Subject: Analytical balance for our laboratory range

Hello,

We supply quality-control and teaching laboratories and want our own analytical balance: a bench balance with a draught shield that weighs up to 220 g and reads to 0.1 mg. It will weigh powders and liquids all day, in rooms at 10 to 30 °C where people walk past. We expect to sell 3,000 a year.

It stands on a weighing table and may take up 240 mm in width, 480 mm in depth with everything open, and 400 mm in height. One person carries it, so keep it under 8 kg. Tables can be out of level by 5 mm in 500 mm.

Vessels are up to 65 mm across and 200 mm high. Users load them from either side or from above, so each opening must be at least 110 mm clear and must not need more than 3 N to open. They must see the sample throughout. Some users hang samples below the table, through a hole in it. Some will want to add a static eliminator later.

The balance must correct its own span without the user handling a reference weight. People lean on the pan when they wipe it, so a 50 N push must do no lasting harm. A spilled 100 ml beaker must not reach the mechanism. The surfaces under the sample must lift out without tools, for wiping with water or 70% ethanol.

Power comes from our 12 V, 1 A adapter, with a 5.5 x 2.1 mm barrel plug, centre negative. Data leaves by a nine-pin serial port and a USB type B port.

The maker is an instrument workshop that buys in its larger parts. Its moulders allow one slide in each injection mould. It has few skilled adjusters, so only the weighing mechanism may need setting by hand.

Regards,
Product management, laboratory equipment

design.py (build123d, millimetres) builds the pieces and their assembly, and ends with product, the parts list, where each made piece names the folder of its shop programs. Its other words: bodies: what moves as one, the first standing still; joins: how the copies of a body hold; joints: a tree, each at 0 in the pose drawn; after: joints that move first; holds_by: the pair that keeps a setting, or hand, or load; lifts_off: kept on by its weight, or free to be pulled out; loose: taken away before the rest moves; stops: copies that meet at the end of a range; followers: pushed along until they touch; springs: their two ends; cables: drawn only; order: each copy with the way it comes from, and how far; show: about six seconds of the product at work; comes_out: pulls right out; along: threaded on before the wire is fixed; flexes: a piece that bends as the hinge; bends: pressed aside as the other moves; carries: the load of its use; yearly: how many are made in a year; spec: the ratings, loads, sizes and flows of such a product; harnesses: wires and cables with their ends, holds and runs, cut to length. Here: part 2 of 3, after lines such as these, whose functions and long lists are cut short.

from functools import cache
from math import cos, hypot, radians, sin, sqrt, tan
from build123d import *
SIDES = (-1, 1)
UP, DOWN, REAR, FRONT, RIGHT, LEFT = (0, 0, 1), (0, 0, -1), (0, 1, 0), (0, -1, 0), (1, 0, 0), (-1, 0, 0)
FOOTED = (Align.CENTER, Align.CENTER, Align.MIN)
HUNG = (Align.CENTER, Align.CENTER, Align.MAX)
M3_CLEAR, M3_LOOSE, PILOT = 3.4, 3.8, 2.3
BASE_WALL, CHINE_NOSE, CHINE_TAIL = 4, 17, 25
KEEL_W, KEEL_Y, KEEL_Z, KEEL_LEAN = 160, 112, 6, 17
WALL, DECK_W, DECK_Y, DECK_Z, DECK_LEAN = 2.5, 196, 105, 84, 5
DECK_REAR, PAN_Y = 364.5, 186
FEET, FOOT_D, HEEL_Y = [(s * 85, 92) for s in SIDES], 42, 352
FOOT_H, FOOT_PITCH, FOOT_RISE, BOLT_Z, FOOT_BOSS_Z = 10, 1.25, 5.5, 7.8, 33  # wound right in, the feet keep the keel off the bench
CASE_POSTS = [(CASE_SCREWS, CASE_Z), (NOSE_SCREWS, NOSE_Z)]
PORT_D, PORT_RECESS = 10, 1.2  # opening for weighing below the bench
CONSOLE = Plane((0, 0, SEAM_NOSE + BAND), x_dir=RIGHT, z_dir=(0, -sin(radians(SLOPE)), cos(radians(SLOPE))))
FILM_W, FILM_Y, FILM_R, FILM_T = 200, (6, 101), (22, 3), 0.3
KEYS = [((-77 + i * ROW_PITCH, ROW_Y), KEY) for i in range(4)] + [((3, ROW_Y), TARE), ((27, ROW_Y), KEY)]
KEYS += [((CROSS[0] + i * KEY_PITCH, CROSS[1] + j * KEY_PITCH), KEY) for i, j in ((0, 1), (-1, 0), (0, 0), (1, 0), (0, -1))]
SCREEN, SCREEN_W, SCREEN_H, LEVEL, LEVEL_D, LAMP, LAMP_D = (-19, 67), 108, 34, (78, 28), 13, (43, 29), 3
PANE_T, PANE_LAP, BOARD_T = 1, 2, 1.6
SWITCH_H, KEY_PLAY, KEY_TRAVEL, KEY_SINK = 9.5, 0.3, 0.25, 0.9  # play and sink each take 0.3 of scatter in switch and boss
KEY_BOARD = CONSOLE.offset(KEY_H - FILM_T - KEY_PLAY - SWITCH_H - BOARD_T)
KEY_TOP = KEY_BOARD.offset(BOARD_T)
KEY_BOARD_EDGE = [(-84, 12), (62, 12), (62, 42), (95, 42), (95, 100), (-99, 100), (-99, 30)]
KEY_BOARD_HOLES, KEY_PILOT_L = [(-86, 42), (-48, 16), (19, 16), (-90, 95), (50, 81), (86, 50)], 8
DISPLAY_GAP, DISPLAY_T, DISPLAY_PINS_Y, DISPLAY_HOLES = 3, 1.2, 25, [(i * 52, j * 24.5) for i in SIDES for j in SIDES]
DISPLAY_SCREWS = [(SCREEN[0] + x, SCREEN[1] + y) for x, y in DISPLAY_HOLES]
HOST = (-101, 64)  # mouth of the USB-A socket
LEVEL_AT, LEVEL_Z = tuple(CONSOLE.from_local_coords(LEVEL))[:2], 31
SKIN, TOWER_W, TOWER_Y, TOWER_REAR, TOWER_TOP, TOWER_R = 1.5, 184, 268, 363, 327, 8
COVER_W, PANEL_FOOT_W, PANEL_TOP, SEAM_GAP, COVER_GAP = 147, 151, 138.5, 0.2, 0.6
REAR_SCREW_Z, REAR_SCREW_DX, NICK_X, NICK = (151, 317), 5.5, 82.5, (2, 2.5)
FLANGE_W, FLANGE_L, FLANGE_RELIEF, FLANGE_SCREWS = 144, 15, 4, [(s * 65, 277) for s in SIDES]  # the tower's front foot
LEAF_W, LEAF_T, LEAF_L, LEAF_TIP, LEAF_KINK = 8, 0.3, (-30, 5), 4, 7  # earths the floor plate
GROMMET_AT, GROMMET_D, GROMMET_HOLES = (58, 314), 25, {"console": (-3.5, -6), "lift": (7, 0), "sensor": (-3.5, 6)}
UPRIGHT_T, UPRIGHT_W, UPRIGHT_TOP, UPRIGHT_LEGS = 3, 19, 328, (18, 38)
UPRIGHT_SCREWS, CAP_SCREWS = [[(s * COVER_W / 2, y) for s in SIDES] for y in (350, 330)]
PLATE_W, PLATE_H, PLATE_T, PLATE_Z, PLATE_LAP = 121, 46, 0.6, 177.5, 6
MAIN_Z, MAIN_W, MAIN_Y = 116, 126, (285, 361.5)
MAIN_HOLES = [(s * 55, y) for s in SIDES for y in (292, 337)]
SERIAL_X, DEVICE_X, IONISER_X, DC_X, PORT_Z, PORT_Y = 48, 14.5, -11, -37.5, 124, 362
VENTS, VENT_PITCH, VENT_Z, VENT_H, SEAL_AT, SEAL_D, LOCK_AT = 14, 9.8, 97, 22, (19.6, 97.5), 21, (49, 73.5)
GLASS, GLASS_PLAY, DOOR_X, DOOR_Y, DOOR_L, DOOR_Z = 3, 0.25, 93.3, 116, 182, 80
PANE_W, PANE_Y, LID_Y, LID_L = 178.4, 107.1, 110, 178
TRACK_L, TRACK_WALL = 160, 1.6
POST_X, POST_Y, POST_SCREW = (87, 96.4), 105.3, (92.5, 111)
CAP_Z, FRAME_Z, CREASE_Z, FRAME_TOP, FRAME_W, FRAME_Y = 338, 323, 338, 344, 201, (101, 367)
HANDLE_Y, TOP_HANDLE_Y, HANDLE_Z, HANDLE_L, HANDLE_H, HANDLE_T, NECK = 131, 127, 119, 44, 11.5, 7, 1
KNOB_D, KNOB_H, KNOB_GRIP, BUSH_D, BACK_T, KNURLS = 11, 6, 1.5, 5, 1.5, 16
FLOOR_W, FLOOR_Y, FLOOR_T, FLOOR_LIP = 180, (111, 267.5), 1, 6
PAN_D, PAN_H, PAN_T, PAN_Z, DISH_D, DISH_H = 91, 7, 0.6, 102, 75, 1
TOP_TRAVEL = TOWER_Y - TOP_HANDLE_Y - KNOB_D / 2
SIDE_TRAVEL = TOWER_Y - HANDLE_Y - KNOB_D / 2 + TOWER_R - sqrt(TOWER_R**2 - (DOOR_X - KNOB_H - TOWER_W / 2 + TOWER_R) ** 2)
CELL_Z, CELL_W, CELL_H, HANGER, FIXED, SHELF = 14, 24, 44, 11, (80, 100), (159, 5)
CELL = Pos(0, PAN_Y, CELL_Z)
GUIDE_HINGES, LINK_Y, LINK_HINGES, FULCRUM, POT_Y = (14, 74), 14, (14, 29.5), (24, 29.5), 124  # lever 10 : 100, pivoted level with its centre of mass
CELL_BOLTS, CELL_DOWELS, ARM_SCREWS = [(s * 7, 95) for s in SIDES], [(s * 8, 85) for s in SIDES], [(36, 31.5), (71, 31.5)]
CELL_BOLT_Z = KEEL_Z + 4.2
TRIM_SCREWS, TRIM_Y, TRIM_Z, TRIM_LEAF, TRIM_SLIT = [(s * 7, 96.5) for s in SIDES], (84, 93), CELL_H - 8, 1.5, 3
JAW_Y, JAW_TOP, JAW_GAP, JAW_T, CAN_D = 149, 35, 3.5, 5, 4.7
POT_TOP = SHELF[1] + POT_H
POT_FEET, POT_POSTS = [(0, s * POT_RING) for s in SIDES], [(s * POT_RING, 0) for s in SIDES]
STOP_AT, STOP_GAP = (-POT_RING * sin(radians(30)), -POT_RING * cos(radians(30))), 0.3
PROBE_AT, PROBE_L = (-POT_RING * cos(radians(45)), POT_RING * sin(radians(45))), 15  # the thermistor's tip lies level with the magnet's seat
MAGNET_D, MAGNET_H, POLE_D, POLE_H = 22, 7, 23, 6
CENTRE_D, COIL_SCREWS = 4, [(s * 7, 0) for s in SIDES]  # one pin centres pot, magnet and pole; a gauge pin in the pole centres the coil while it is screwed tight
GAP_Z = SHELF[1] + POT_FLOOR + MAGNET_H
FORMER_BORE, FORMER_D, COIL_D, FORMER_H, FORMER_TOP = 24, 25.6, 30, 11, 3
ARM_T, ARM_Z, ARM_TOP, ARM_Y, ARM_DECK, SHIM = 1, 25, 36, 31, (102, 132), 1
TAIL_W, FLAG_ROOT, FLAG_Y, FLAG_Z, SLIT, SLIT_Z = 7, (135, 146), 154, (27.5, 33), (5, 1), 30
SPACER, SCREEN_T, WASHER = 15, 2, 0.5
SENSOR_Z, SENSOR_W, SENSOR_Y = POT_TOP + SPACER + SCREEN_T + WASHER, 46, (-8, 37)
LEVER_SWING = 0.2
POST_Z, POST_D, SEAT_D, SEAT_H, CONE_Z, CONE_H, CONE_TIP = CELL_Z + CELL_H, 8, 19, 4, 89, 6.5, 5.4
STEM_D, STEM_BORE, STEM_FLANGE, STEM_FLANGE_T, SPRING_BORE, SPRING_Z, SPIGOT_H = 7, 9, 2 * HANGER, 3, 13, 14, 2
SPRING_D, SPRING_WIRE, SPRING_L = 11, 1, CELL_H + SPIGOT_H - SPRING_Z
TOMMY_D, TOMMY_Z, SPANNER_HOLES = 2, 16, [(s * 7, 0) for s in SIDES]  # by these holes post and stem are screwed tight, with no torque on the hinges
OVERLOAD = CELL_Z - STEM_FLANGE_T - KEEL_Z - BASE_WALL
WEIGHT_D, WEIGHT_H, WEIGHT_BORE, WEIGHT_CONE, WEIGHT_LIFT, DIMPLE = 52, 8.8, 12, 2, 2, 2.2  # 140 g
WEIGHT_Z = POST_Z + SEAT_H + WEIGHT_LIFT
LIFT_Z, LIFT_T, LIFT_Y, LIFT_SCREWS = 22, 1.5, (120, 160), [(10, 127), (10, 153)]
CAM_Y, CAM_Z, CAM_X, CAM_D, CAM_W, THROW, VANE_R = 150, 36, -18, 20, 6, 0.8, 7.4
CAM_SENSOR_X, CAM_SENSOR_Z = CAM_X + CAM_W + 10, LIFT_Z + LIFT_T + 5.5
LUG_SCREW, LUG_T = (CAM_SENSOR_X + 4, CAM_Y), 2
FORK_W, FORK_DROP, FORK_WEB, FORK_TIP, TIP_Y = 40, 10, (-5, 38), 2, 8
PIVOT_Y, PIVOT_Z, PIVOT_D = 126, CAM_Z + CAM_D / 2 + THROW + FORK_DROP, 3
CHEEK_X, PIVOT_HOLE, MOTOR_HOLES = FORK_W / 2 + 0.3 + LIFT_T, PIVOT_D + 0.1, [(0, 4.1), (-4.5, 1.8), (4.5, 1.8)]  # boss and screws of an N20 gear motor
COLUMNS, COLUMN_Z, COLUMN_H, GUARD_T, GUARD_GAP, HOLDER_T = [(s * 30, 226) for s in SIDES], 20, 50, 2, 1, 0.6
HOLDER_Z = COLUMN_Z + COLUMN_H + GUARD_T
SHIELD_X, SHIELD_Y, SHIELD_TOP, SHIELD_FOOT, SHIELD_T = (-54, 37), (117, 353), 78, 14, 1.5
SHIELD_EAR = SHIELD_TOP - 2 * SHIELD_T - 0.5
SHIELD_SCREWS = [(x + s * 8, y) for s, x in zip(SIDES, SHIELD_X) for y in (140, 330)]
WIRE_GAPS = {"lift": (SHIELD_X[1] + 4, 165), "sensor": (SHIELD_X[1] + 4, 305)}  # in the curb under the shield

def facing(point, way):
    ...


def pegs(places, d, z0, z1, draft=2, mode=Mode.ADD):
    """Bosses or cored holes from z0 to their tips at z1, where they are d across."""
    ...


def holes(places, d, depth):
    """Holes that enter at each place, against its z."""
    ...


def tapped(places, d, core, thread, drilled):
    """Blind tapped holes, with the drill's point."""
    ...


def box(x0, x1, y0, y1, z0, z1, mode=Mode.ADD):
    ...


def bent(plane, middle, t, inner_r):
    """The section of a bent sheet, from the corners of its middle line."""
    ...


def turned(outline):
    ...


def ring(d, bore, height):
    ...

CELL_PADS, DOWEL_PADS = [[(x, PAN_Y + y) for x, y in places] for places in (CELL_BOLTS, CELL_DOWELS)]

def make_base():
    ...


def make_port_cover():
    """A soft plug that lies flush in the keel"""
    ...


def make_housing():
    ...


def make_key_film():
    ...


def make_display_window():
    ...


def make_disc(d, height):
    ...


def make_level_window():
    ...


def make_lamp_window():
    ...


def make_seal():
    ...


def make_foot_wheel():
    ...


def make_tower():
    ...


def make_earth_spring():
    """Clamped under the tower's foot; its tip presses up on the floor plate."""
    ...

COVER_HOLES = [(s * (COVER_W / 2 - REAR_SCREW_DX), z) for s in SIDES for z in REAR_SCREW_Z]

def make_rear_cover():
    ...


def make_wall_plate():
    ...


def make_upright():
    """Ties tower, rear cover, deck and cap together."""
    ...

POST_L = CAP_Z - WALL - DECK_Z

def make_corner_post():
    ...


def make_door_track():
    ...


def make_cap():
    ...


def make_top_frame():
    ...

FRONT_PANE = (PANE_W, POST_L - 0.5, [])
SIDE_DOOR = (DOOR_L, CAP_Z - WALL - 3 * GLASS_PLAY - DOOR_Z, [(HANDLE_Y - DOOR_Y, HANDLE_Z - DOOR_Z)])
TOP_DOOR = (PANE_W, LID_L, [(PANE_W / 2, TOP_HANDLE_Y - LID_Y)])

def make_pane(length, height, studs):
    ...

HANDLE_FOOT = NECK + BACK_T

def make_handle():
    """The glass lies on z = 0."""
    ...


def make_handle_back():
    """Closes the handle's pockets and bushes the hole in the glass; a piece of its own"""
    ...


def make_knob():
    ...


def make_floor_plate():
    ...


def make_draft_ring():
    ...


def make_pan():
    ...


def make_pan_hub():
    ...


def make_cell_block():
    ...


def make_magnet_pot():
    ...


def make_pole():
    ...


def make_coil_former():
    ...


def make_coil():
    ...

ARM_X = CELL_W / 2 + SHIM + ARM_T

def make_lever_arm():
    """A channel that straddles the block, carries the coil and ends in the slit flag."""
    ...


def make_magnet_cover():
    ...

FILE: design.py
POST_OUTSIDE = [(CONE_TIP / 2, CONE_Z + CONE_H - POST_Z), (POST_D / 2, CONE_Z - POST_Z), (POST_D / 2, SEAT_H + WEIGHT_CONE), (WEIGHT_BORE / 2 - 0.1, SEAT_H + WEIGHT_CONE),
                (WEIGHT_BORE / 2 - 0.1 + WEIGHT_CONE, SEAT_H), (SEAT_D / 2, SEAT_H)]
SPIGOT_R = SPRING_D / 2 - SPRING_WIRE - 0.1
POST_UNDERSIDE = [(1.5, -8), (2, -7.5), (2, -2), (1.5, -2), (1.5, 0), (SPIGOT_R, 0), (SPIGOT_R, SPIGOT_H), (SEAT_D / 2, SPIGOT_H)]


def make_pan_post():
    with BuildPart() as part:
        add(turned([(0, -8), *POST_UNDERSIDE, *POST_OUTSIDE[::-1], (0, POST_OUTSIDE[0][1])]))
        holes([facing((POST_D / 2, 0, TOMMY_Z), RIGHT)], TOMMY_D, POST_D)
    return part.part


STEM_OUTSIDE = [(STEM_D / 2, CELL_H), (STEM_D / 2, 4), (STEM_BORE / 2 - 0.05, 2), (STEM_BORE / 2 - 0.05, 0), (STEM_FLANGE / 2, 0), (STEM_FLANGE / 2, -STEM_FLANGE_T)]


def make_post_stem():
    """The post screws in above; the thread below takes the accessory hook for weighing under the bench."""
    with BuildPart() as part:
        add(turned([(0, CELL_H), *STEM_OUTSIDE, (0, -STEM_FLANGE_T)]))
        tapped([Pos(0, 0, CELL_H), facing((0, 0, -STEM_FLANGE_T), DOWN)], 4, 3.3, 9.5, 12.5)
        holes(SPANNER_HOLES, TOMMY_D, STEM_FLANGE_T)
    return part.part


def make_overload_spring():
    return ring(SPRING_D, SPRING_D - 2 * SPRING_WIRE, SPRING_L)


# ---------------------------------------------------------------- internal weight and its lift
DIMPLES = [(s * (FORK_W - LIFT_T) / 2, TIP_Y) for s in SIDES]


def make_weight():
    r, bore = WEIGHT_D / 2, WEIGHT_BORE / 2
    with BuildPart() as part:
        add(turned([(bore + WEIGHT_CONE, 0), (r - 0.5, 0), (r, 0.5), (r, WEIGHT_H - 0.5), (r - 0.5, WEIGHT_H), (bore, WEIGHT_H), (bore, WEIGHT_CONE)]))
        with Locations(*DIMPLES):  # conical seats, which centre it on the fork each time it is parked
            Cone(DIMPLE, 0, DIMPLE, align=FOOTED, mode=Mode.SUBTRACT)
    return part.part


def fork_side():
    """One flange of the fork, about its pivot: a rest in front of the weight's centre, and a tip in its seat behind."""
    reach, under, root = PAN_Y - PIVOT_Y, WEIGHT_Z - PIVOT_Z, 2 * LIFT_T - FORK_DROP
    (y0, y1), r = FORK_WEB, FORK_TIP
    with BuildSketch() as side:
        Polygon((y0, root), (y1, root), (y1, root + 2), (reach + TIP_Y + r, root + 2), (reach + TIP_Y + r, 2), (10, 2), (5, 4.5), (y0, 4.5), align=None)
        for y, top in ((reach - TIP_Y, under), (reach + TIP_Y, under + DIMPLE + r - sqrt(2) * hypot(r, LIFT_T / 2))):
            with Locations((y, top / 2 - r / 2)):
                SlotOverall(top + r, 2 * r, rotation=90)
    return side.sketch


def channel(width, z, y0, y1, side):
    """A web of LIFT_T with its underside at z, and two flanges, left and right, that rise from its bends."""
    t, x = LIFT_T, (width - LIFT_T) / 2
    with BuildPart() as part:
        extrude(bent(Plane.XZ.offset(-y0), [(-x, z + 3 * t), (-x, z + t / 2), (x, z + t / 2), (x, z + 3 * t)], t, t), y1 - y0, REAR)
        for s in SIDES:
            extrude(Plane.YZ.offset(s * x) * side, t / 2, both=True)
    return part.part


def make_fork():
    with BuildPart() as part:
        add(channel(FORK_W, -FORK_DROP, *FORK_WEB, fork_side()))
        holes([facing((FORK_W / 2, 0, 0), RIGHT)], PIVOT_HOLE, FORK_W)
    return part.part


def cheek():
    (y0, y1), root = LIFT_Y, LIFT_Z + 2 * LIFT_T
    with BuildSketch() as side:
        Polygon((y0, root), (y1, root), (y1, CAM_Z + 7), (PIVOT_Y + 14, CAM_Z + 7), (PIVOT_Y + 5, PIVOT_Z + 5), (y0, PIVOT_Z + 5), align=None)
    return side.sketch


def make_lift_bracket():
    with BuildPart() as part:
        add(channel(2 * CHEEK_X, LIFT_Z, *LIFT_Y, cheek()))
        holes([facing((CHEEK_X, PIVOT_Y, PIVOT_Z), RIGHT)], PIVOT_HOLE, 2 * CHEEK_X)
        for y, d in MOTOR_HOLES:
            holes([facing((-CHEEK_X, CAM_Y + y, CAM_Z), LEFT)], d, LIFT_T)
        holes([(*p, LIFT_Z + LIFT_T) for p in LIFT_SCREWS + [LUG_SCREW]], M3_CLEAR, LIFT_T)
    return part.part


PIN_END, PIN_GROOVE, GROOVE_D, GROOVE_W = 24, CHEEK_X + 0.1, 2.3, 0.65  # DIN 6799 clips


def make_pivot_pin():
    r, root = PIVOT_D / 2, GROOVE_D / 2
    half = [(r, PIN_GROOVE), (root, PIN_GROOVE), (root, PIN_GROOVE + GROOVE_W), (r, PIN_GROOVE + GROOVE_W), (r, PIN_END - 0.3), (r - 0.3, PIN_END), (0, PIN_END)]
    return turned([(u, -v) for u, v in half[::-1]] + half)


def shaft_section(d):
    """The motor's D shaft, 2.5 over its flat."""
    with BuildSketch() as section:
        Circle(d / 2)
        split(bisect_by=Plane.XZ.offset(0.5 - d / 2))
    return section.sketch


def make_cam():
    """An eccentric, with a half ring that shades the cam sensor from one dead centre to the other."""
    with BuildPart() as part:
        with Locations((0, THROW)):
            Cylinder(CAM_D / 2, CAM_W, align=FOOTED)
        pegs([(0, THROW)], CAM_D - 4, 0, CAM_W - 2, 1, Mode.SUBTRACT)
        pegs([(0, 0)], 6.6, CAM_W - 2, 0, 1)
        extrude(shaft_section(2.92), CAM_W, mode=Mode.SUBTRACT)
        with BuildSketch(Plane.XZ):
            Polygon((VANE_R - 0.6, CAM_W), (VANE_R + 0.6, CAM_W), (VANE_R + 0.5, CAM_W + 5), (VANE_R - 0.5, CAM_W + 5), align=None)
        add(Rot(0, 0, -90) * revolve(revolution_arc=180, mode=Mode.PRIVATE))
    return part.part


HOLDER_HOLES = [(x, y - PAN_Y) for x, y in COLUMNS]


def make_weight_guard():
    """In a sideways knock the weight meets this ring before it can reach the post."""
    x, y = HOLDER_HOLES[1]
    with BuildPart() as part:
        with BuildSketch():
            Circle(x + 4)
            with Locations((0, y / 2 + 2)):
                Rectangle(2 * x + 8, y + 4)
            Circle(WEIGHT_D / 2 + GUARD_GAP, mode=Mode.SUBTRACT)
        extrude(amount=GUARD_T)
        holes([(*p, GUARD_T) for p in HOLDER_HOLES], 3.2, GUARD_T)
    return part.part


def make_spring_holder():
    """Two soft legs pass outside the weight; their fingers press on its centre line, between the fork's four tips."""
    x, y = HOLDER_HOLES[1]
    half = [(x + 4, y + 4), (x + 4, y - 4), (x + 3, y - 6), (x + 3, -3), (x - 9, -3), (x - 9, 1), (x - 3, 1), (x - 3, y - 4)]
    with BuildPart() as part:
        with BuildSketch() as outline:
            Polygon(*half, *[(-u, v) for u, v in half[::-1]], align=None)
            fillet(outline.vertices(), 1)
        extrude(amount=HOLDER_T, dir=UP)
        holes([(*p, HOLDER_T) for p in HOLDER_HOLES], 3.2, HOLDER_T)
    return part.part


def make_cell_shield():
    """A closed box over cell and lift: a hat section, and two end walls folded down between its sides."""
    t, (x0, x1), (y0, y1) = SHIELD_T, SHIELD_X, SHIELD_Y
    top, foot, left, right = SHIELD_TOP - t / 2, CELL_Z + t / 2, x0 + t / 2, x1 - t / 2
    with BuildPart() as part:
        hat = [(x0 - SHIELD_FOOT, foot), (left, foot), (left, top), (right, top), (right, foot), (x1 + SHIELD_FOOT, foot)]
        extrude(bent(Plane.XZ.offset(-y0), hat, t, t), y1 - y0, REAR)
        for s, y in zip(SIDES, SHIELD_Y):
            box(x0, x1, y, y - s * 2 * t, SHIELD_EAR, SHIELD_TOP, Mode.SUBTRACT)
            box(x0 + t + SEAM_GAP, x1 - t - SEAM_GAP, y, y - s * t, CELL_Z, SHIELD_EAR)
        ends = [(y0 + t / 2, SHIELD_EAR), (y0 + t / 2, top), (y1 - t / 2, top), (y1 - t / 2, SHIELD_EAR)]
        extrude(bent(Plane.YZ.offset(x0 + 2 * t), ends, t, t), x1 - x0 - 4 * t, RIGHT)
        holes([(0, PAN_Y, SHIELD_TOP)], POST_D + 4, t)
        holes([(*p, CELL_Z + t) for p in SHIELD_SCREWS], M3_LOOSE, t)
    return part.part


# ---------------------------------------------------------------- boards
MAIN_EDGE = [(-MAIN_W / 2, MAIN_Y[0]), (MAIN_W / 2, MAIN_Y[0]), (MAIN_W / 2, MAIN_Y[1]), (-MAIN_W / 2, MAIN_Y[1])]
PINS = {"lift": "MOTOR_A MOTOR_B +5V GND CAM GND GND", "sensor": "+5VA GND VMID POSITION TEMP COIL_A COIL_B", "console": "+5V GND SCK MOSI MISO DISPLAY_CS DATA HOST_CS KEYS LAMP"}
MAIN_PLUGS, MAIN_PLUG_Y, SENSOR_PLUG, CONSOLE_PLUG, COIL_PADS, COIL_OHMS = {"lift": -33, "sensor": -8, "console": 27}, 338, (0, 0), (43, 93.5), (18, 26), 81
SENSOR_EDGE = [(-SENSOR_W / 2, SENSOR_Y[0]), (SENSOR_W / 2, SENSOR_Y[0]), (SENSOR_W / 2, SENSOR_Y[1]), (-SENSOR_W / 2, SENSOR_Y[1])]


MAIN_LEGS = [(SERIAL_X + s * 12.5, PORT_Y - 9.12, 3.2) for s in SIDES] + [(DEVICE_X + s * 6, DECK_REAR - 10.3, 2.3) for s in SIDES]  # x, y, d: legs of the sockets
MAIN_LEGS += [(DC_X + x, PORT_Y - y, 1.6) for x, y in ((0, 13.7), (0, 7.7), (-4.7, 10.7))]
DIN_LEG = (0, -4.7, 2.3)
MAIN_LEGS += [(IONISER_X, PORT_Y + DIN_LEG[1], DIN_LEG[2])]
HOST_LEGS = [(HOST[0] + 10.3, HOST[1] + s * 6.57, 2.3) for s in SIDES]


def make_board(edge, screws, legs=()):
    with BuildPart() as part:
        with BuildSketch():
            Polygon(*edge, align=None)
        extrude(amount=BOARD_T)
        holes([(*p, BOARD_T) for p in screws], 3.2, BOARD_T)
        for x, y, d in legs:
            holes([(x, y, BOARD_T)], d, BOARD_T)
    return part.part


# ---------------------------------------------------------------- bought parts: outsides only, without their solder pins
@cache
def make_screw(d, length, head=5.6, high=2.4, socket=0):
    with BuildPart() as part:
        Cylinder(head / 2, high, align=FOOTED)
        fillet(part.faces().sort_by(Axis.Z)[-1].edges(), high * (0.1 if socket else 0.5))
        Cylinder(d / 2, length, align=HUNG)
        with BuildSketch(Plane.XY.offset(high)):
            if socket:
                RegularPolygon(socket / 2, 6, major_radius=False)
            else:
                Rectangle(d, d / 5)
                Rectangle(d / 5, d)
        extrude(amount=-high / 2, mode=Mode.SUBTRACT)
    return part.part


def make_set_screw(length):
    with BuildPart() as part:
        Cylinder(1.5, length, align=HUNG)
        with BuildSketch():
            RegularPolygon(0.75, 6, major_radius=False)
        extrude(amount=-2, mode=Mode.SUBTRACT)
    return part.part


def make_hexagon(flats, height, d, length):
    with BuildPart() as part:
        with BuildSketch():
            RegularPolygon(flats / 2, 6, major_radius=False)
        extrude(amount=height)
        Cylinder(d / 2, length, align=HUNG)
    return part.part


def make_nut(collar=0):
    with BuildPart() as part:
        add(make_hexagon(5.5, 2.4, 3, 1))
        Cylinder(2.6, 2.4 + collar, align=FOOTED)
        Cylinder(1.5, 10, mode=Mode.SUBTRACT)
    return part.part


def make_foot_bolt():
    return make_hexagon(13, 5.3, 8, 25)


def make_column():
    with BuildPart() as part:
        add(Rot(0, 0, 30) * make_hexagon(5.5, COLUMN_H, 3, 6))
        holes([(0, 0, COLUMN_H)], 3, 6)
    return part.part


def make_e_clip():
    with BuildPart() as part:
        add(ring(6, 2.3, 0.6))
        box(0, 3, -0.95, 0.95, 0, 0.6, Mode.SUBTRACT)
    return part.part


def make_motor():
    with BuildPart() as part:
        box(-6, 6, -5, 5, -1.5, 0)
        box(-6, 6, -5, 5, -9, -8)
        with Locations((4.9, -3.9), (-4.9, 3.9)):
            Cylinder(1, 9, align=HUNG)
        with Locations((-1.8, -1.8, -5)):
            Cylinder(2.9, 3.2, align=HUNG)
        with BuildSketch(Plane.XY.offset(-9)):
            Circle(6)
            Rectangle(13, 10, mode=Mode.INTERSECT)
        extrude(amount=-15)
        Cylinder(2, 0.8, align=FOOTED)
        with Locations((-4, 0, -24), (4, 0, -24)):
            Box(0.4, 1.8, 3, align=HUNG)
        holes([(0, 0, 0.8)], 3.06, 2.5)
        holes([(s * 4.5, 0) for s in SIDES], 1.6, 1.5)
    return part.part


def make_motor_shaft():
    with BuildPart() as part:
        with Locations((0, 0, 10)):
            Cylinder(1.5, 14.5, align=HUNG)
        box(-2, 2, 1, 2, 1, 10, Mode.SUBTRACT)
        with Locations((0, 0, -1.7)):
            Cylinder(3.6, 2.8, align=HUNG)  # the last gear
    return part.part


def make_cam_sensor():
    with BuildPart() as part:
        Box(6, 11, 9, align=FOOTED)
        box(-3, 3, -1.75, 1.75, 3, 9, Mode.SUBTRACT)
        box(-3, 3, -5.5, LUG_T - 5.5, -7.5, 0)
        holes([facing((0, LUG_T - 5.5, CAM_SENSOR_X - LUG_SCREW[0]), REAR)], 3.2, LUG_T)
    return part.part


def make_can():
    return turned([(0, -JAW_T), (CAN_D / 2, -JAW_T), (CAN_D / 2, 0), (2.7, 0), (2.7, 0.5), (0, 0.5)])


def make_grommet():
    r, lip = GROMMET_D / 2, 1.5
    with BuildPart() as part:
        add(turned([(0, lip), (r + lip, lip), (r + lip, 0), (r, 0), (r, -WALL), (r + 0.7, -WALL), (r - 0.5, -WALL - lip), (0, -WALL - lip)]))
        with BuildSketch(Plane.XY.offset(lip)):
            for x, y in GROMMET_HOLES.values():
                SlotCenterPoint((2 * x, 2 * y), (x, y), 0.2)
                with Locations((x, y)):
                    Circle(1.5)
        extrude(amount=-WALL - 2 * lip, mode=Mode.SUBTRACT)
    return part.part


def make_switch():
    with BuildPart() as part:
        Box(6, 6, 3.5, align=FOOTED)
        with GridLocations(7.5, 4.5, 2, 2):
            Box(1.5, 0.7, 0.3, align=FOOTED)
        holes([(0, 0, 3.5)], 3.7, 0.8 + KEY_TRAVEL)
    return part.part


def make_button():
    return turned([(0, 2.7), (1.75, 2.7), (1.75, SWITCH_H - 0.15), (1.6, SWITCH_H), (0, SWITCH_H)])


def make_display():
    with BuildPart() as part:
        with Locations((0, 0, DISPLAY_GAP)):
            Box(SCREEN_W + 8, SCREEN_H + 22, DISPLAY_T, align=FOOTED)
            Box(SCREEN_W + 8, SCREEN_H + 8, 3.5, align=FOOTED)
        with Locations((0, DISPLAY_PINS_Y)):
            Box(17.8, 2.5, DISPLAY_GAP, align=FOOTED)  # pin header
        holes([(*p, DISPLAY_GAP + DISPLAY_T) for p in DISPLAY_HOLES], 3.2, DISPLAY_T)
    return part.part


def make_level():
    with BuildPart() as part:
        Cylinder(7.5, 8, align=FOOTED)
        add(Pos(0, 0, 7.8) * ring(6, 5.2, 0.2), mode=Mode.SUBTRACT)
    return part.part


PORT_H = PORT_Z - MAIN_Z - BOARD_T


def make_socket(width, length, height, mouth, depth, axis):
    """A board socket whose mouth looks toward +y at y = 0."""
    with BuildPart() as part:
        box(-width / 2, width / 2, -length, 0, 0, height)
        extrude(Plane.XZ * Pos(0, axis) * mouth, depth, FRONT, mode=Mode.SUBTRACT)
    return part.part


def make_serial_socket():
    with BuildPart() as part:
        box(-15.4, 15.4, -12, 0, 0, 12.6)
        with BuildSketch(Plane.XZ), Locations((0, PORT_H)):
            with BuildSketch(mode=Mode.PRIVATE) as shell:
                Trapezoid(18.4, 9.2, 80, rotation=180)
                fillet(shell.vertices(), 2.4)
            add(shell.sketch - offset(shell.sketch, -0.4, mode=Mode.PRIVATE))
            with Locations(*[((i - 4) * 1.385, 1.42 * (-1) ** i) for i in range(9)]):
                Circle(0.5)
            with GridLocations(25, 0, 2, 1):
                RegularPolygon(2.75, 6)
                Circle(1.3, mode=Mode.SUBTRACT)
        extrude(amount=-6)
    return part.part


def make_dc_plug():
    with BuildPart() as part:
        add(Rot(-90, 0, 0) * turned([(1.05, 0), (1.05, -9.5), (2.75, -9.5), (2.75, 0), (4.7, 0), (4.7, 5), (7, 5), (8, 7), (8, 16), (6, 19), (0, 19), (0, 0)]))
        pegs([(0, 12)], 7, 0, -20, 4)
    return part.part


def make_clip(length, width, room, gap):
    """A self-adhesive pad with a hook, under which the wires are pressed from the side."""
    with BuildPart() as part:
        Box(length, width, 1.5, align=FOOTED)
        box(-4, 4, -room / 2 - 1.2, room / 2 + 1.2, 0, gap + 2.7)
        box(-4, 4, -room / 2, room / 2, 1.5, 1.5 + gap, Mode.SUBTRACT)
        box(-4, 4, 0, width, 1.5, 2.7, Mode.SUBTRACT)
    return part.part


# ---------------------------------------------------------------- places
POT = CELL * Pos(0, POT_Y)
MOTOR = Plane((-CHEEK_X, CAM_Y, CAM_Z), x_dir=REAR, z_dir=RIGHT)
MAIN_TOP, FLOOR_Z = MAIN_Z + BOARD_T, KEEL_Z + BASE_WALL
CANS = [CELL * facing((s * (JAW_GAP / 2 + JAW_T), FLAG_Y, SLIT_Z), (s, 0, 0)) for s in SIDES]
HANDLES = [Plane((s * (DOOR_X + GLASS), HANDLE_Y, HANDLE_Z), x_dir=UP, z_dir=(s, 0, 0)) for s in SIDES] + [Plane((0, TOP_HANDLE_Y, CAP_Z + GLASS))]
WIRE_CLIPS = [Plane((*at, FLOOR_Z), x_dir=way, z_dir=UP) for at, way in (((-25, 165), RIGHT), ((62, 190), REAR), ((62, 280), REAR), ((27, 324), REAR))]
WIRE_CLIPS += [Plane((52, y, DECK_Z - WALL), x_dir=REAR, z_dir=DOWN) for y in (165, 260)]
CLIP = Plane((-73, DECK_REAR + 7 * tan(radians(DECK_LEAN)), DECK_Z - 7), x_dir=RIGHT, z_dir=(0, 1, tan(radians(DECK_LEAN))))

if __name__ == "__main__":
    m3x6, m3x10, tapping = make_screw(3, 6), make_screw(3, 10), make_screw(2.9, 9.5, 5.5)
    wheel, bolt, switch, button = make_foot_wheel(), make_foot_bolt(), make_switch(), make_button()
    post, track, upright, door = make_corner_post(), make_door_track(), make_upright(), make_pane(*SIDE_DOOR)
    handle, back, knob, clip = make_handle(), make_handle_back(), make_knob(), make_clip(12, 12, 3, 3)
    assembly = Compound(children=[
        Location() * make_base(),  # Base-1
        *[Pos(*p) * wheel for p in FEET],  # Foot wheel
        *[Pos(*p, BOLT_Z) * Rot(180, 0, 0) * bolt for p in FEET],  # Foot bolt
        Pos(0, PAN_Y, KEEL_Z + PORT_RECESS) * make_port_cover(),  # Port cover-1
        CELL * make_cell_block(),  # Cell block-1
        *[facing((*p, CELL_BOLT_Z), DOWN) * make_screw(4, 12, 7, 4, 3) for p in CELL_PADS],  # Cell screw
        *[Pos(*p, CELL_Z - 4) * make_disc(3, 10) for p in DOWEL_PADS],  # Cell dowel
        *[CELL * Pos(*p, CELL_H) * make_set_screw(CELL_H - TRIM_Z) for p in TRIM_SCREWS],  # Corner load screw
        POT * Pos(0, 0, SHELF[1]) * make_magnet_pot(),  # Magnet pot-1
        *[POT * facing((*p, 0), DOWN) * m3x10 for p in POT_FEET],  # Pot screw
        POT * Pos(0, 0, GAP_Z - MAGNET_H) * ring(MAGNET_D, CENTRE_D + 0.2, MAGNET_H),  # Magnet-1
        POT * Pos(0, 0, SHELF[1] - 3) * make_disc(CENTRE_D, 16),  # Centre pin-1
        POT * Pos(*PROBE_AT, POT_TOP - PROBE_L) * make_disc(2.4, PROBE_L),  # Thermistor-1
        POT * Pos(0, 0, GAP_Z) * make_pole(),  # Pole-1
        POT * Pos(0, 0, ARM_Z - FORMER_H) * make_coil_former(),  # Coil former-1
        POT * Pos(0, 0, GAP_Z) * make_coil(),  # Coil-1
        *[POT * Pos(*p, ARM_Z + ARM_T) * make_screw(3, 4) for p in COIL_SCREWS],  # Coil screw
        CELL * make_lever_arm(),  # Lever arm-1
        *[CELL * facing((s * CELL_W / 2, *p), (s, 0, 0)) * ring(6, 3.1, SHIM) for s in SIDES for p in ARM_SCREWS],  # Arm shim
        *[CELL * facing((-ARM_X, *p), LEFT) * make_screw(3, 35) for p in ARM_SCREWS],  # Arm screw
        *[CELL * facing((ARM_X, *p), RIGHT) * make_nut(1.6) for p in ARM_SCREWS],  # Arm nut
        POT * facing((*STOP_AT, ARM_Z - STOP_GAP - 8), DOWN) * make_set_screw(8),  # Lower stop-1
        POT * Pos(*STOP_AT, ARM_Z + ARM_T + STOP_GAP + 16) * make_set_screw(16),  # Upper stop-1
        POT * Pos(*STOP_AT, POT_TOP + SPACER + SCREEN_T) * make_nut(),  # Stop nut-1
        *[POT * Pos(*p, POT_TOP) * ring(6, 3.2, SPACER) for p in POT_POSTS],  # Cover spacer
        POT * Pos(0, 0, POT_TOP + SPACER) * make_magnet_cover(),  # Magnet cover-1
        *[POT * Pos(*p, SENSOR_Z - WASHER) * ring(7, 3.2, WASHER) for p in POT_POSTS],  # Board washer
        POT * Pos(0, 0, SENSOR_Z) * make_board(SENSOR_EDGE, POT_POSTS),  # Sensor board-1
        CANS[0] * make_can(),  # Position sensor-1
        CANS[1] * make_can(),  # Emitter-1
        *[POT * Pos(*p, SENSOR_Z + BOARD_T) * make_screw(3, 25) for p in POT_POSTS],  # Cover screw
        Pos(0, PAN_Y, POST_Z) * make_pan_post(),  # Pan post-1
        CELL * make_post_stem(),  # Post stem-1
        CELL * Pos(0, 0, SPRING_Z) * make_overload_spring(),  # Overload spring-1
        Location() * make_lift_bracket(),  # Lift bracket-1
        *[Pos(*p, LIFT_Z + LIFT_T) * m3x6 for p in LIFT_SCREWS],  # Bracket screw
        MOTOR * make_motor(),  # Motor-1
        MOTOR * make_motor_shaft(),  # Motor shaft-1
        *[MOTOR * Pos(s * 4.5, 0, LIFT_T) * make_screw(1.6, 3, 3.2, 1.3) for s in SIDES],  # Motor screw
        MOTOR * Pos(0, 0, CAM_X + CHEEK_X) * make_cam(),  # Cam-1
        MOTOR * Pos(0, CAM_SENSOR_Z - CAM_Z, CAM_SENSOR_X + CHEEK_X) * Rot(0, 180, 0) * make_cam_sensor(),  # Cam sensor-1
        Pos(*LUG_SCREW, LIFT_Z + LIFT_T + LUG_T) * make_screw(3, 8),  # Lug screw-1
        facing((*LUG_SCREW, LIFT_Z), DOWN) * make_nut(1.6),  # Lug nut-1
        Pos(0, PIVOT_Y, PIVOT_Z) * make_fork(),  # Fork-1
        facing((0, PIVOT_Y, PIVOT_Z), RIGHT) * make_pivot_pin(),  # Pivot pin-1
        *[Plane((s * PIN_GROOVE, PIVOT_Y, PIVOT_Z), x_dir=DOWN, z_dir=(s, 0, 0)) * make_e_clip() for s in SIDES],  # Pin clip
        Pos(0, PAN_Y, WEIGHT_Z) * make_weight(),  # Internal weight-1
        *[Pos(*p, COLUMN_Z) * make_column() for p in COLUMNS],  # Column
        Pos(0, PAN_Y, HOLDER_Z - GUARD_T) * make_weight_guard(),  # Weight guard-1
        Pos(0, PAN_Y, HOLDER_Z) * make_spring_holder(),  # Spring holder-1
        *[Pos(*p, HOLDER_Z + HOLDER_T) * make_screw(3, 8) for p in COLUMNS],  # Holder screw
        Location() * make_cell_shield(),  # Cell shield-1
        *[Pos(*p, CELL_Z + SHIELD_T) * m3x6 for p in SHIELD_SCREWS],  # Shield screw
        Pos(*LEVEL_AT, LEVEL_Z) * make_level(),  # Bubble level-1
        KEY_BOARD * make_board(KEY_BOARD_EDGE, KEY_BOARD_HOLES + DISPLAY_SCREWS, HOST_LEGS),  # Key board-1
        *[KEY_TOP * Pos(*at) * switch for at, _ in KEYS],  # Key switch
        *[KEY_TOP * Pos(*at) * button for at, _ in KEYS],  # Key button
        KEY_TOP * Pos(*SCREEN) * make_display(),  # Display-1
        *[KEY_TOP * Pos(*p) * ring(6, 3.2, DISPLAY_GAP) for p in DISPLAY_SCREWS],  # Display spacer
        *[KEY_TOP * Pos(*p, DISPLAY_GAP + DISPLAY_T) * m3x10 for p in DISPLAY_SCREWS],  # Display screw
        *[KEY_BOARD * facing((*p, 0), DOWN) * make_nut() for p in DISPLAY_SCREWS],  # Display nut
        KEY_BOARD * Pos(*HOST) * Rot(180, 0, 0) * Rot(0, 0, 90) * make_socket(13.1, 14, 6.5, Rectangle(12.5, 5.1) - Pos(0, 1.2) * Rectangle(11.1, 1.8), 9, 3.6),  # Host socket-1
        *[KEY_BOARD * facing((*p, 0), DOWN) * tapping for p in KEY_BOARD_HOLES],  # Key board screw
        Location() * make_housing(),  # Housing-1
        *[facing((*p, z - BASE_WALL), DOWN) * make_screw(3.5, 13, 6.6, 2.9) for places, z in CASE_POSTS for p in places],  # Case screw
        CONSOLE * Pos(*SCREEN, -FILM_T - PANE_T) * make_display_window(),  # Display window-1
        CONSOLE * Pos(*LEVEL, -FILM_T - PANE_T) * make_level_window(),  # Level window-1
        CONSOLE * Pos(*LAMP, -FILM_T - PANE_T) * make_lamp_window(),  # Lamp window-1
        CONSOLE.offset(-FILM_T) * make_key_film(),  # Key film-1
        *[Pos(s * (DOOR_X + GLASS / 2), DOOR_Y + TRACK_L, DOOR_Z) * Rot(90, 0, 0) * track for s in SIDES],  # Door track
        *[Pos(0, 0, DECK_Z + POST_L / 2) * Rot(0, turn, 0) * post for turn in (180, 0)],  # Corner post
        *[facing((s * POST_SCREW[0], POST_SCREW[1], z), way) * m3x10 for z, way in ((DECK_Z - WALL, DOWN), (CAP_Z, UP)) for s in SIDES],  # Post screw
        Pos(0, 0, MAIN_Z) * make_board(MAIN_EDGE, MAIN_HOLES, MAIN_LEGS),  # Main board-1
        Pos(SERIAL_X, PORT_Y, MAIN_TOP) * make_serial_socket(),  # Serial socket-1
        Pos(DEVICE_X, DECK_REAR, MAIN_TOP) * make_socket(12, 16, 11, Rectangle(8.5, 7.8) - Rectangle(5.6, 3.2), 9, 5.5),  # Device socket-1
        Pos(IONISER_X, PORT_Y, MAIN_TOP) * make_socket(14, 13, 13, Circle(4.9) - Circle(4.2) + PolarLocations(2.6, 6) * Circle(0.5), 7, PORT_H),  # Ioniser socket-1
        Pos(DC_X, PORT_Y, MAIN_TOP) * make_socket(9, 14, 11, Circle(2.75) - Circle(1), 10, PORT_H),  # DC socket-1
        *[Pos(*p, MAIN_TOP) * tapping for p in MAIN_HOLES],  # Main board screw
        *[Pos(x, TOWER_REAR - SKIN) * upright for x, _ in UPRIGHT_SCREWS],  # Upright
        *[facing((*p, z), way) * tapping for places, z, way in ((UPRIGHT_SCREWS, DECK_Z + UPRIGHT_T, UP), (CAP_SCREWS, UPRIGHT_TOP - UPRIGHT_T, DOWN)) for p in places],  # Upright screw
        Location() * make_tower(),  # Tower-1
        *[Pos(*p, DECK_Z + SKIN) * tapping for p in FLANGE_SCREWS],  # Tower foot screw
        Pos(*FLANGE_SCREWS[0], DECK_Z - LEAF_T) * make_earth_spring(),  # Earth spring-1
        Pos(*GROMMET_AT, DECK_Z) * make_grommet(),  # Grommet-1
        *[facing((s * (COVER_W / 2 + REAR_SCREW_DX), TOWER_REAR, z), REAR) * m3x6 for s in SIDES for z in REAR_SCREW_Z],  # Tower screw
        Pos(0, TOWER_REAR) * Rot(90, 0, 0) * make_rear_cover(),  # Rear cover-1
        *[facing((x, TOWER_REAR, z), REAR) * m3x6 for x, z in COVER_HOLES],  # Rear cover screw
        Pos(0, TOWER_Y, PLATE_Z) * Rot(90, 0, 0) * make_wall_plate(),  # Wall plate-1
        Pos(-PANE_W / 2, PANE_Y + GLASS, DECK_Z) * Rot(90, 0, 0) * make_pane(*FRONT_PANE),  # Front pane-1
        Location() * make_cap(),  # Cap-1
        Location() * make_top_frame(),  # Top frame-1
        *[Plane((x, DOOR_Y, DOOR_Z), x_dir=REAR, z_dir=RIGHT) * door for x in (-DOOR_X - GLASS, DOOR_X)],  # Side door
        Pos(-PANE_W / 2, LID_Y, CAP_Z) * make_pane(*TOP_DOOR),  # Top door-1
        *[place * handle for place in HANDLES],  # Handle
        *[place * back for place in HANDLES],  # Handle back
        *[place.offset(-GLASS) * knob for place in HANDLES],  # Knob
        *[place * facing((0, 0, -GLASS - KNOB_GRIP), DOWN) * make_hexagon(5.5, 2, 3, 12) for place in HANDLES],  # Knob screw
        *[place * facing((0, 0, HANDLE_FOOT), DOWN) * ring(4, 3, -5) for place in HANDLES],  # Handle insert
        Pos(0, 0, DECK_Z) * make_floor_plate(),  # Floor plate-1
        Pos(0, PAN_Y, DECK_Z + FLOOR_T) * make_draft_ring(),  # Draft ring-1
        Pos(0, PAN_Y, PAN_Z) * make_pan(),  # Pan-1
        Pos(0, PAN_Y, CONE_Z) * make_pan_hub(),  # Pan hub-1
        facing((SEAL_AT[0], DECK_REAR, SEAL_AT[1]), REAR) * make_seal(),  # Seal-1
        CLIP * make_clip(18, 14, 7, 3.3),  # Cable clip-1
        *[place * clip for place in WIRE_CLIPS],  # Wire clip

        Pos(DC_X, PORT_Y, PORT_Z) * make_dc_plug(),  # DC plug-1
    ])


# ---------------------------------------------------------------- product
def made(name, material, finish, **more):
    return {name: {"folder": name.lower().replace(" ", "_"), "material": material, "finish": finish, **more}}


def unit(name, sold_as, material, finish, grams, **more):
    return {name: {"bought": sold_as, "material": material, "finish": finish, "grams": grams, **more}}


def thread(male, d, pitch, start, end):
    return {"male": male, "d": d, "pitch": pitch, "from": start, "to": end}


def copies(name, last, first=1):
    return [f"{name}-{i}" for i in range(first, last + 1)]


def put(names, way, travel, **more):
    return {"put": [names] if isinstance(names, str) else names, "from": way, "travel": travel, **more}


def group(name, *steps):
    return {"group": name, "steps": [{"put": [steps[0]]}, *steps[1:]]}


DARK, WHITE, STEEL = "#38363a plastic", "#ececf0 paint", "stainless steel 304"
DOORS = {"left door": ("Side door-1", LEFT), "right door": ("Side door-2", RIGHT), "top door": ("Top door-1", UP)}
FOOT_UP = 360 * FOOT_RISE / FOOT_PITCH  # degrees until a wheel meets the base
KEY_NAMES = ["on", "range", "cal", "print", "tare", "menu", "up", "left", "ok", "right", "down"]
STANDARD = {"ISO7045 M3x6": ["Bracket screw", "Shield screw", "Tower screw", "Rear cover screw"], "ISO7045 M3x10": ["Pot screw", "Post screw", "Display screw"],
            "ISO7045 M3x8": ["Lug screw", "Holder screw"], "ISO4032 M3": ["Stop nut", "Display nut"], "ISO10511 M3": ["Lug nut"], "ISO7045 M3x25": ["Cover screw"], "ISO7045 M1.6x3": ["Motor screw"],
            "TAPPING 2.9x9.5": ["Main board screw", "Key board screw", "Upright screw", "Tower foot screw"], "TAPPING 3.5x13": ["Case screw"], "ISO4762 M4x12": ["Cell screw"], "ISO2338 3x10": ["Cell dowel"],
            "ISO4026 M3x8": ["Lower stop", "Corner load screw"], "ISO4026 M3x16": ["Upper stop"],
            "ISO4017 M8x25": ["Foot bolt"], "DIN6799 2.3": ["Pin clip"], "ISO7089 M3": ["Board washer"], "ISO4017 M3x12": ["Knob screw"], "INSERT M3x5": ["Handle insert"]}
GEAR_MOTOR, TACT = "micro metal gear motor N20, 12 V, 30 rpm", "tactile switch 6 x 6 x 9.5, surface mount, 1.6 N"
COLOURS = "brown red orange yellow green blue violet grey white black".split()


def wires(plug, size, amps, ends, colours=COLOURS):
    """One wire from each pin of the main board's plug, to the end given for it."""
    return [[net, f"main.{i}", end, f"{size} {colour}", amps] for i, (net, end, colour) in enumerate(zip(PINS[plug].split(), ends, colours), 1)]


def holds(plug, **clips):
    """Its clips, the grommet in the deck, and the silicone that seals it into the curb where it leaves the cell's shield."""
    found = {name: {"by": f"Wire clip-{n}", "at": WIRE_CLIPS[n - 1].offset(3).origin, "along": WIRE_CLIPS[n - 1].x_dir} for name, n in clips.items()}
    found["deck"] = {"by": "Grommet-1", "at": Vector(*GROMMET_AT, DECK_Z - WALL / 2) + GROMMET_HOLES[plug], "along": UP, "after": "Grommet-1"}
    if plug in WIRE_GAPS:
        found["curb"] = {"by": "glue", "on": "Base-1", "at": (*WIRE_GAPS[plug], FLOOR_Z + 1.8), "along": RIGHT}
    return found


def leads(piece, place, ref, nets, length):
    """The leads of a part of the cell, soldered to the sensor board."""
    return {"name": f"{piece} leads", "after": "Sensor board-1", "runs": [["part", length, "pads"]],
            "ends": {"part": {"on": f"{piece}-1", "by": "lead", "at": place.position, "out": Plane(place).z_dir, "row": REAR, "pitch": 1}, "pads": {"board": "Sensor board-1", "ref": ref, "out": DOWN}},
            "wires": [[net, f"part.{i}", f"pads.{i}", f"AWG32 {colour}", 0.01] for i, (net, colour) in enumerate(zip(nets.split(), COLOURS), 1)]}


def act(name, joint, to, grip, at, by, curve, source="worked"):
    return {"act": name, "joint": joint, "from": 0, "to": to, "grip": grip, "at": at, "hold": "Base-1", "by": by, "curve": curve, "source": source}


def main_plug(ref):
    return {"board": "Main board-1", "ref": ref, "out": DOWN}


product = {
    "name": "Analytical balance 220 g, 0.1 mg",
    "yearly": 3000,
    "pieces": {
        **made("Base", "aluminium A380", WHITE), **made("Housing", "ABS", DARK), **made("Foot wheel", "PP", "black plastic"),
        **made("Key film", "PC", "#55585b plastic", flexible=True), **made("Seal", "polyester film", "#b8b8bc plastic"),
        **made("Display window", "PET", "clear"), **made("Level window", "PET", "clear"), **made("Lamp window", "PET", "clear"), **made("Port cover", "TPE", "black plastic"),
        **made("Tower", "steel DC01", WHITE), **made("Rear cover", "steel DC01", WHITE), **made("Wall plate", STEEL, "chrome"),
        **made("Upright", "galvanised steel DX51D", "zinc steel"), **made("Corner post", "aluminium 6063-T6", "#dcdedb paint"), **made("Door track", "ABS", "black plastic"),
        **made("Cap", "ABS", DARK), **made("Top frame", "ABS", DARK), **made("Earth spring", "stainless spring steel 301", "stainless steel", flexible=True),
        **made("Front pane", "soda-lime glass", "clear"), **made("Side door", "soda-lime glass", "clear"), **made("Top door", "soda-lime glass", "clear"),
        **made("Handle", "ABS", DARK), **made("Handle back", "ABS", DARK), **made("Knob", "ABS", DARK),
        **made("Floor plate", STEEL, STEEL), **made("Draft ring", STEEL, STEEL), **made("Pan", STEEL, STEEL), **made("Pan hub", STEEL, STEEL),
        **made("Cell block", "aluminium 7075-T6", "aluminium"), **made("Overload spring", STEEL, STEEL), **made("Weight guard", "aluminium 5052-H32", "aluminium"),
        **made("Post stem", "brass C360", "brass", threads=[thread(False, 4, 0.7, (0, 0, CELL_H), (0, 0, CELL_H - 9.5))]),
        **made("Pan post", "brass C360", "brass", threads=[thread(True, 4, 0.7, (0, 0, -2), (0, 0, -8))]),
        **made("Lever arm", "aluminium 5052-H32", "aluminium"), **made("Coil former", "aluminium 6061-T6", "aluminium"), **made("Coil", "copper winding", "copper"),
        **made("Magnet pot", "free-cutting steel 11SMnPb30", "nickel"), **made("Pole", "free-cutting steel 11SMnPb30", "nickel"), **made("Magnet cover", "steel DC01", "nickel"),
        **made("Internal weight", "stainless steel 316", "stainless steel"), **made("Fork", STEEL, STEEL), **made("Lift bracket", "galvanised steel DX51D", "zinc steel"),
        **made("Pivot pin", "brass C360", "brass"), **made("Cam", "acetal (POM)", "black plastic"),
        **made("Spring holder", "stainless spring steel 301", "stainless steel", flexible=True), **made("Cell shield", "galvanised steel DX51D", "zinc steel"),
        **made("Main board", "FR4", "green plastic"), **made("Key board", "FR4", "green plastic"), **made("Sensor board", "FR4", "green plastic"),
        **{name: {"bought": size} for size, names in STANDARD.items() for name in names},
        **{name: {"bought": size, "material": metal, "finish": metal} for name, size, metal in  # nothing on the lever or through the magnet may be magnetic
           (("Coil screw", "ISO7045 M3x4", "brass"), ("Arm screw", "ISO7045 M3x35", "stainless steel 316"), ("Arm nut", "ISO10511 M3", "stainless steel 316"), ("Centre pin", "ISO2338 4x16", "stainless steel 316"))},
        **unit("Magnet", "SmCo ring magnet 22 x 4.2 x 7", "magnet SmCo", "steel", 22),
        **unit("Arm shim", "shim ring 3 x 6 x 1, stainless, DIN 988", "stainless steel", "stainless steel", 0.2),
        **unit("Cover spacer", "round spacer M3 x 15, bore 3.2, outside 6, aluminium", "aluminium", "aluminium", 0.8),
        **unit("Column", "male-female hexagon standoff M3 x 50 + 6, 5.5 across flats, brass", "brass", "brass", 11,
               threads=[thread(True, 3, 0.5, (0, 0, 0), (0, 0, -6)), thread(False, 3, 0.5, (0, 0, COLUMN_H), (0, 0, COLUMN_H - 6))]),
        **unit("Motor", GEAR_MOTOR, "steel", "zinc steel", 8.5, threads=[thread(False, 1.6, 0.35, (s * 4.5, 0, 0), (s * 4.5, 0, -1.5)) for s in SIDES]),
        **unit("Motor shaft", GEAR_MOTOR, "steel", "steel", 1.5),
        **unit("Position sensor", "two-field photodiode, TO-18 can, with leads", "steel", "nickel", 0.3), **unit("Emitter", "infrared LED 10 mA, TO-18 can, with leads", "steel", "nickel", 0.3),
        **unit("Thermistor", "NTC thermistor probe 10k, 2.4 x 15, with leads", "epoxy", "black plastic", 0.2),
        **unit("Display spacer", "round spacer M3 x 3, bore 3.2, outside 6, nylon", "pa6", "white plastic", 0.1),
        **unit("Grommet", "slit rubber grommet for a 25 hole, three ways of 3", "rubber", "black rubber", 3),
        **unit("Cam sensor", "slotted photo-interrupter 5 V with leads and M3 lug", "PC", "black plastic", 0.8),
        **unit("Key switch", TACT, "pa6", "black plastic", 0.25), **unit("Key button", TACT, "pom", "grey plastic", 0.09),
        **unit("Display", "OLED display module 256 x 64, SPI, 5 V 0.6 W, with pin header and four fixing holes", "glass", "#241824 plastic", 32),
        **unit("Bubble level", "circular bubble level 15 x 8", "acrylic", "#c9ccb4 plastic", 2),
        **unit("Host socket", "USB-A board socket, right angle", "steel", "nickel", 2), **unit("Device socket", "USB-B board socket, right angle", "steel", "nickel", 3),
        **unit("Serial socket", "D-sub 9 board plug, right angle, with screw locks", "steel", "nickel", 9),
        **unit("Ioniser socket", "mini-DIN 6 board socket", "PBT", "black plastic", 4), **unit("DC socket", "DC board socket 5.5 x 2.1, 12 V 2 A", "PBT", "black plastic", 2),
        **unit("DC plug", "right-angle DC plug 5.5 x 2.1 of the 12 V 1 A adapter, centre negative", "PVC", "black plastic", 8),
        **unit("Cable clip", "self-adhesive cable clip 18 x 14", "pa6", "#b9b5ad plastic", 1), **unit("Wire clip", "self-adhesive wire clip 12 x 12, for 3 mm", "pa6", "white plastic", 0.4),
    },
    "bodies": {
        "frame": [],
        **{door: [pane, f"Handle-{i}", f"Handle back-{i}", f"Handle insert-{i}", f"Knob-{i}", f"Knob screw-{i}"] for i, (door, (pane, _)) in enumerate(DOORS.items(), 1)},
        "left foot": ["Foot wheel-1", "Foot bolt-1"], "right foot": ["Foot wheel-2", "Foot bolt-2"],
        "lever": ["Lever arm-1", "Coil former-1", "Coil-1", *copies("Coil screw", 2), *copies("Arm shim", 4), *copies("Arm screw", 2), *copies("Arm nut", 2)],
        "cam": ["Cam-1", "Motor shaft-1"], "fork": ["Fork-1"], "weight": ["Internal weight-1"], "post": ["Pan post-1", "Post stem-1"], "pan": ["Pan-1", "Pan hub-1"],
        **{f"{key} switch": [f"Key button-{i}"] for i, key in enumerate(KEY_NAMES, 1)},
    },
    "joins": [
        *[[f"Foot wheel-{i}", f"Foot bolt-{i}", "overmould"] for i in (1, 2)], *[[f"Knob-{i}", f"Knob screw-{i}", "overmould"] for i in (1, 2, 3)], *[[part, "Base-1", "glue"] for part in ["Bubble level-1", *copies("Wire clip", 4)]],
        ["Magnet-1", "Magnet pot-1", "glue"], ["Pole-1", "Magnet-1", "glue"], ["Coil-1", "Coil former-1", "glue"], ["Thermistor-1", "Magnet pot-1", "glue"],
        ["Position sensor-1", "Cell block-1", "glue"], ["Emitter-1", "Cell block-1", "glue"], ["Centre pin-1", "Magnet pot-1", "press"], *[[pin, "Cell block-1", "press"] for pin in copies("Cell dowel", 2)],
        ["Lower stop-1", "Magnet pot-1", "glue"], ["Pan post-1", "Post stem-1", "glue"],  # thread locker
        ["Cam-1", "Motor shaft-1", "press"], *[[clip, "Pivot pin-1", "snap"] for clip in copies("Pin clip", 2)],
        *[[part, "Key board-1", "solder"] for part in copies("Key switch", len(KEYS)) + ["Display-1", "Host socket-1"]],
        *[[f"{port} socket-1", "Main board-1", "solder"] for port in ("Serial", "Device", "Ioniser", "DC")],
        ["DC plug-1", "DC socket-1", "press"],  # the socket's spring contacts hold it, and a hand pulls it out
        *[[part, "Housing-1", "glue"] for part in ["Key film-1", "Display window-1", "Level window-1", "Lamp window-1", "Seal-1", "Cable clip-1", *copies("Door track", 2), *copies("Wire clip", 6, 5)]],
        ["Wall plate-1", "Tower-1", "glue"], ["Top frame-1", "Cap-1", "snap"], ["Grommet-1", "Housing-1", "snap"], ["Port cover-1", "Base-1", "press"],
        *[[f"Handle insert-{i}", f"Handle-{i}", "press"] for i in (1, 2, 3)],
        *[[f"Handle back-{i}", f"Handle-{i}", "glue"] for i in (1, 2, 3)], ["Pan hub-1", "Pan-1", "weld"], ["Floor plate-1", "Housing-1", "rests"], ["Draft ring-1", "Floor plate-1", "rests"],
    ],
    "joints": [
        *[{"name": door, "type": "slide", "on": "frame", "moves": door, "at": place.origin, "axis": REAR, "range": [0, TOP_TRAVEL if way == UP else SIDE_TRAVEL]}
          for (door, (_, way)), place in zip(DOORS.items(), HANDLES)],
        # To level, the feet are turned on the bench and raise the balance
        *[{"name": foot, "type": "screw", "on": "frame", "moves": foot, "at": (*at, BOLT_Z), "axis": UP, "pitch": FOOT_PITCH, "range": [-5200, FOOT_UP], "comes_out": True}
          for foot, at in zip(("left foot", "right foot"), FEET)],
        {"name": "lever", "type": "hinge", "on": "frame", "moves": "lever", "at": (CELL * Pos(0, *FULCRUM)).position, "axis": RIGHT, "range": [-LEVER_SWING, LEVER_SWING], "flexes": "Cell block-1", "holds_by": "load"},
        # The cam stops at its dead centres, where the fork's load has no lever on it
        {"name": "cam", "type": "hinge", "on": "frame", "moves": "cam", "at": MOTOR.origin, "axis": RIGHT},
        {"name": "fork", "type": "hinge", "on": "frame", "moves": "fork", "at": (0, PIVOT_Y, PIVOT_Z), "axis": RIGHT, "range": [-3.8, 0]},
        # The weight has no guide: it rides on the fork, clear of the post, and the post's cone centres it as it lands
        {"name": "weight", "type": "slide", "on": "frame", "moves": "weight", "at": (0, PAN_Y, WEIGHT_Z), "axis": UP, "range": [-WEIGHT_LIFT, 0], "lifts_off": True},
        {"name": "overload", "type": "slide", "on": "frame", "moves": "post", "at": CELL.position, "axis": UP, "range": [-OVERLOAD, 0]},
        {"name": "pan", "type": "slide", "on": "post", "moves": "pan", "at": (0, PAN_Y, CONE_Z), "axis": UP, "range": [0, 280], "loose": True, "after": {"top door": TOP_TRAVEL}},
        *[{"name": f"{key} switch", "type": "slide", "on": "frame", "moves": f"{key} switch", "at": KEY_TOP.from_local_coords((*at, SWITCH_H)), "axis": -CONSOLE.z_dir, "range": [0, KEY_TRAVEL]}
          for key, (at, _) in zip(KEY_NAMES, KEYS)],
    ],
    "followers": [{"joint": "fork", "between": ["Fork-1", "Cam-1"], "toward": -1}, {"joint": "weight", "between": ["Internal weight-1", "Fork-1"], "toward": -1}],
    "bends": [["Spring holder-1", "Internal weight-1"], ["Earth spring-1", "Floor plate-1"]],
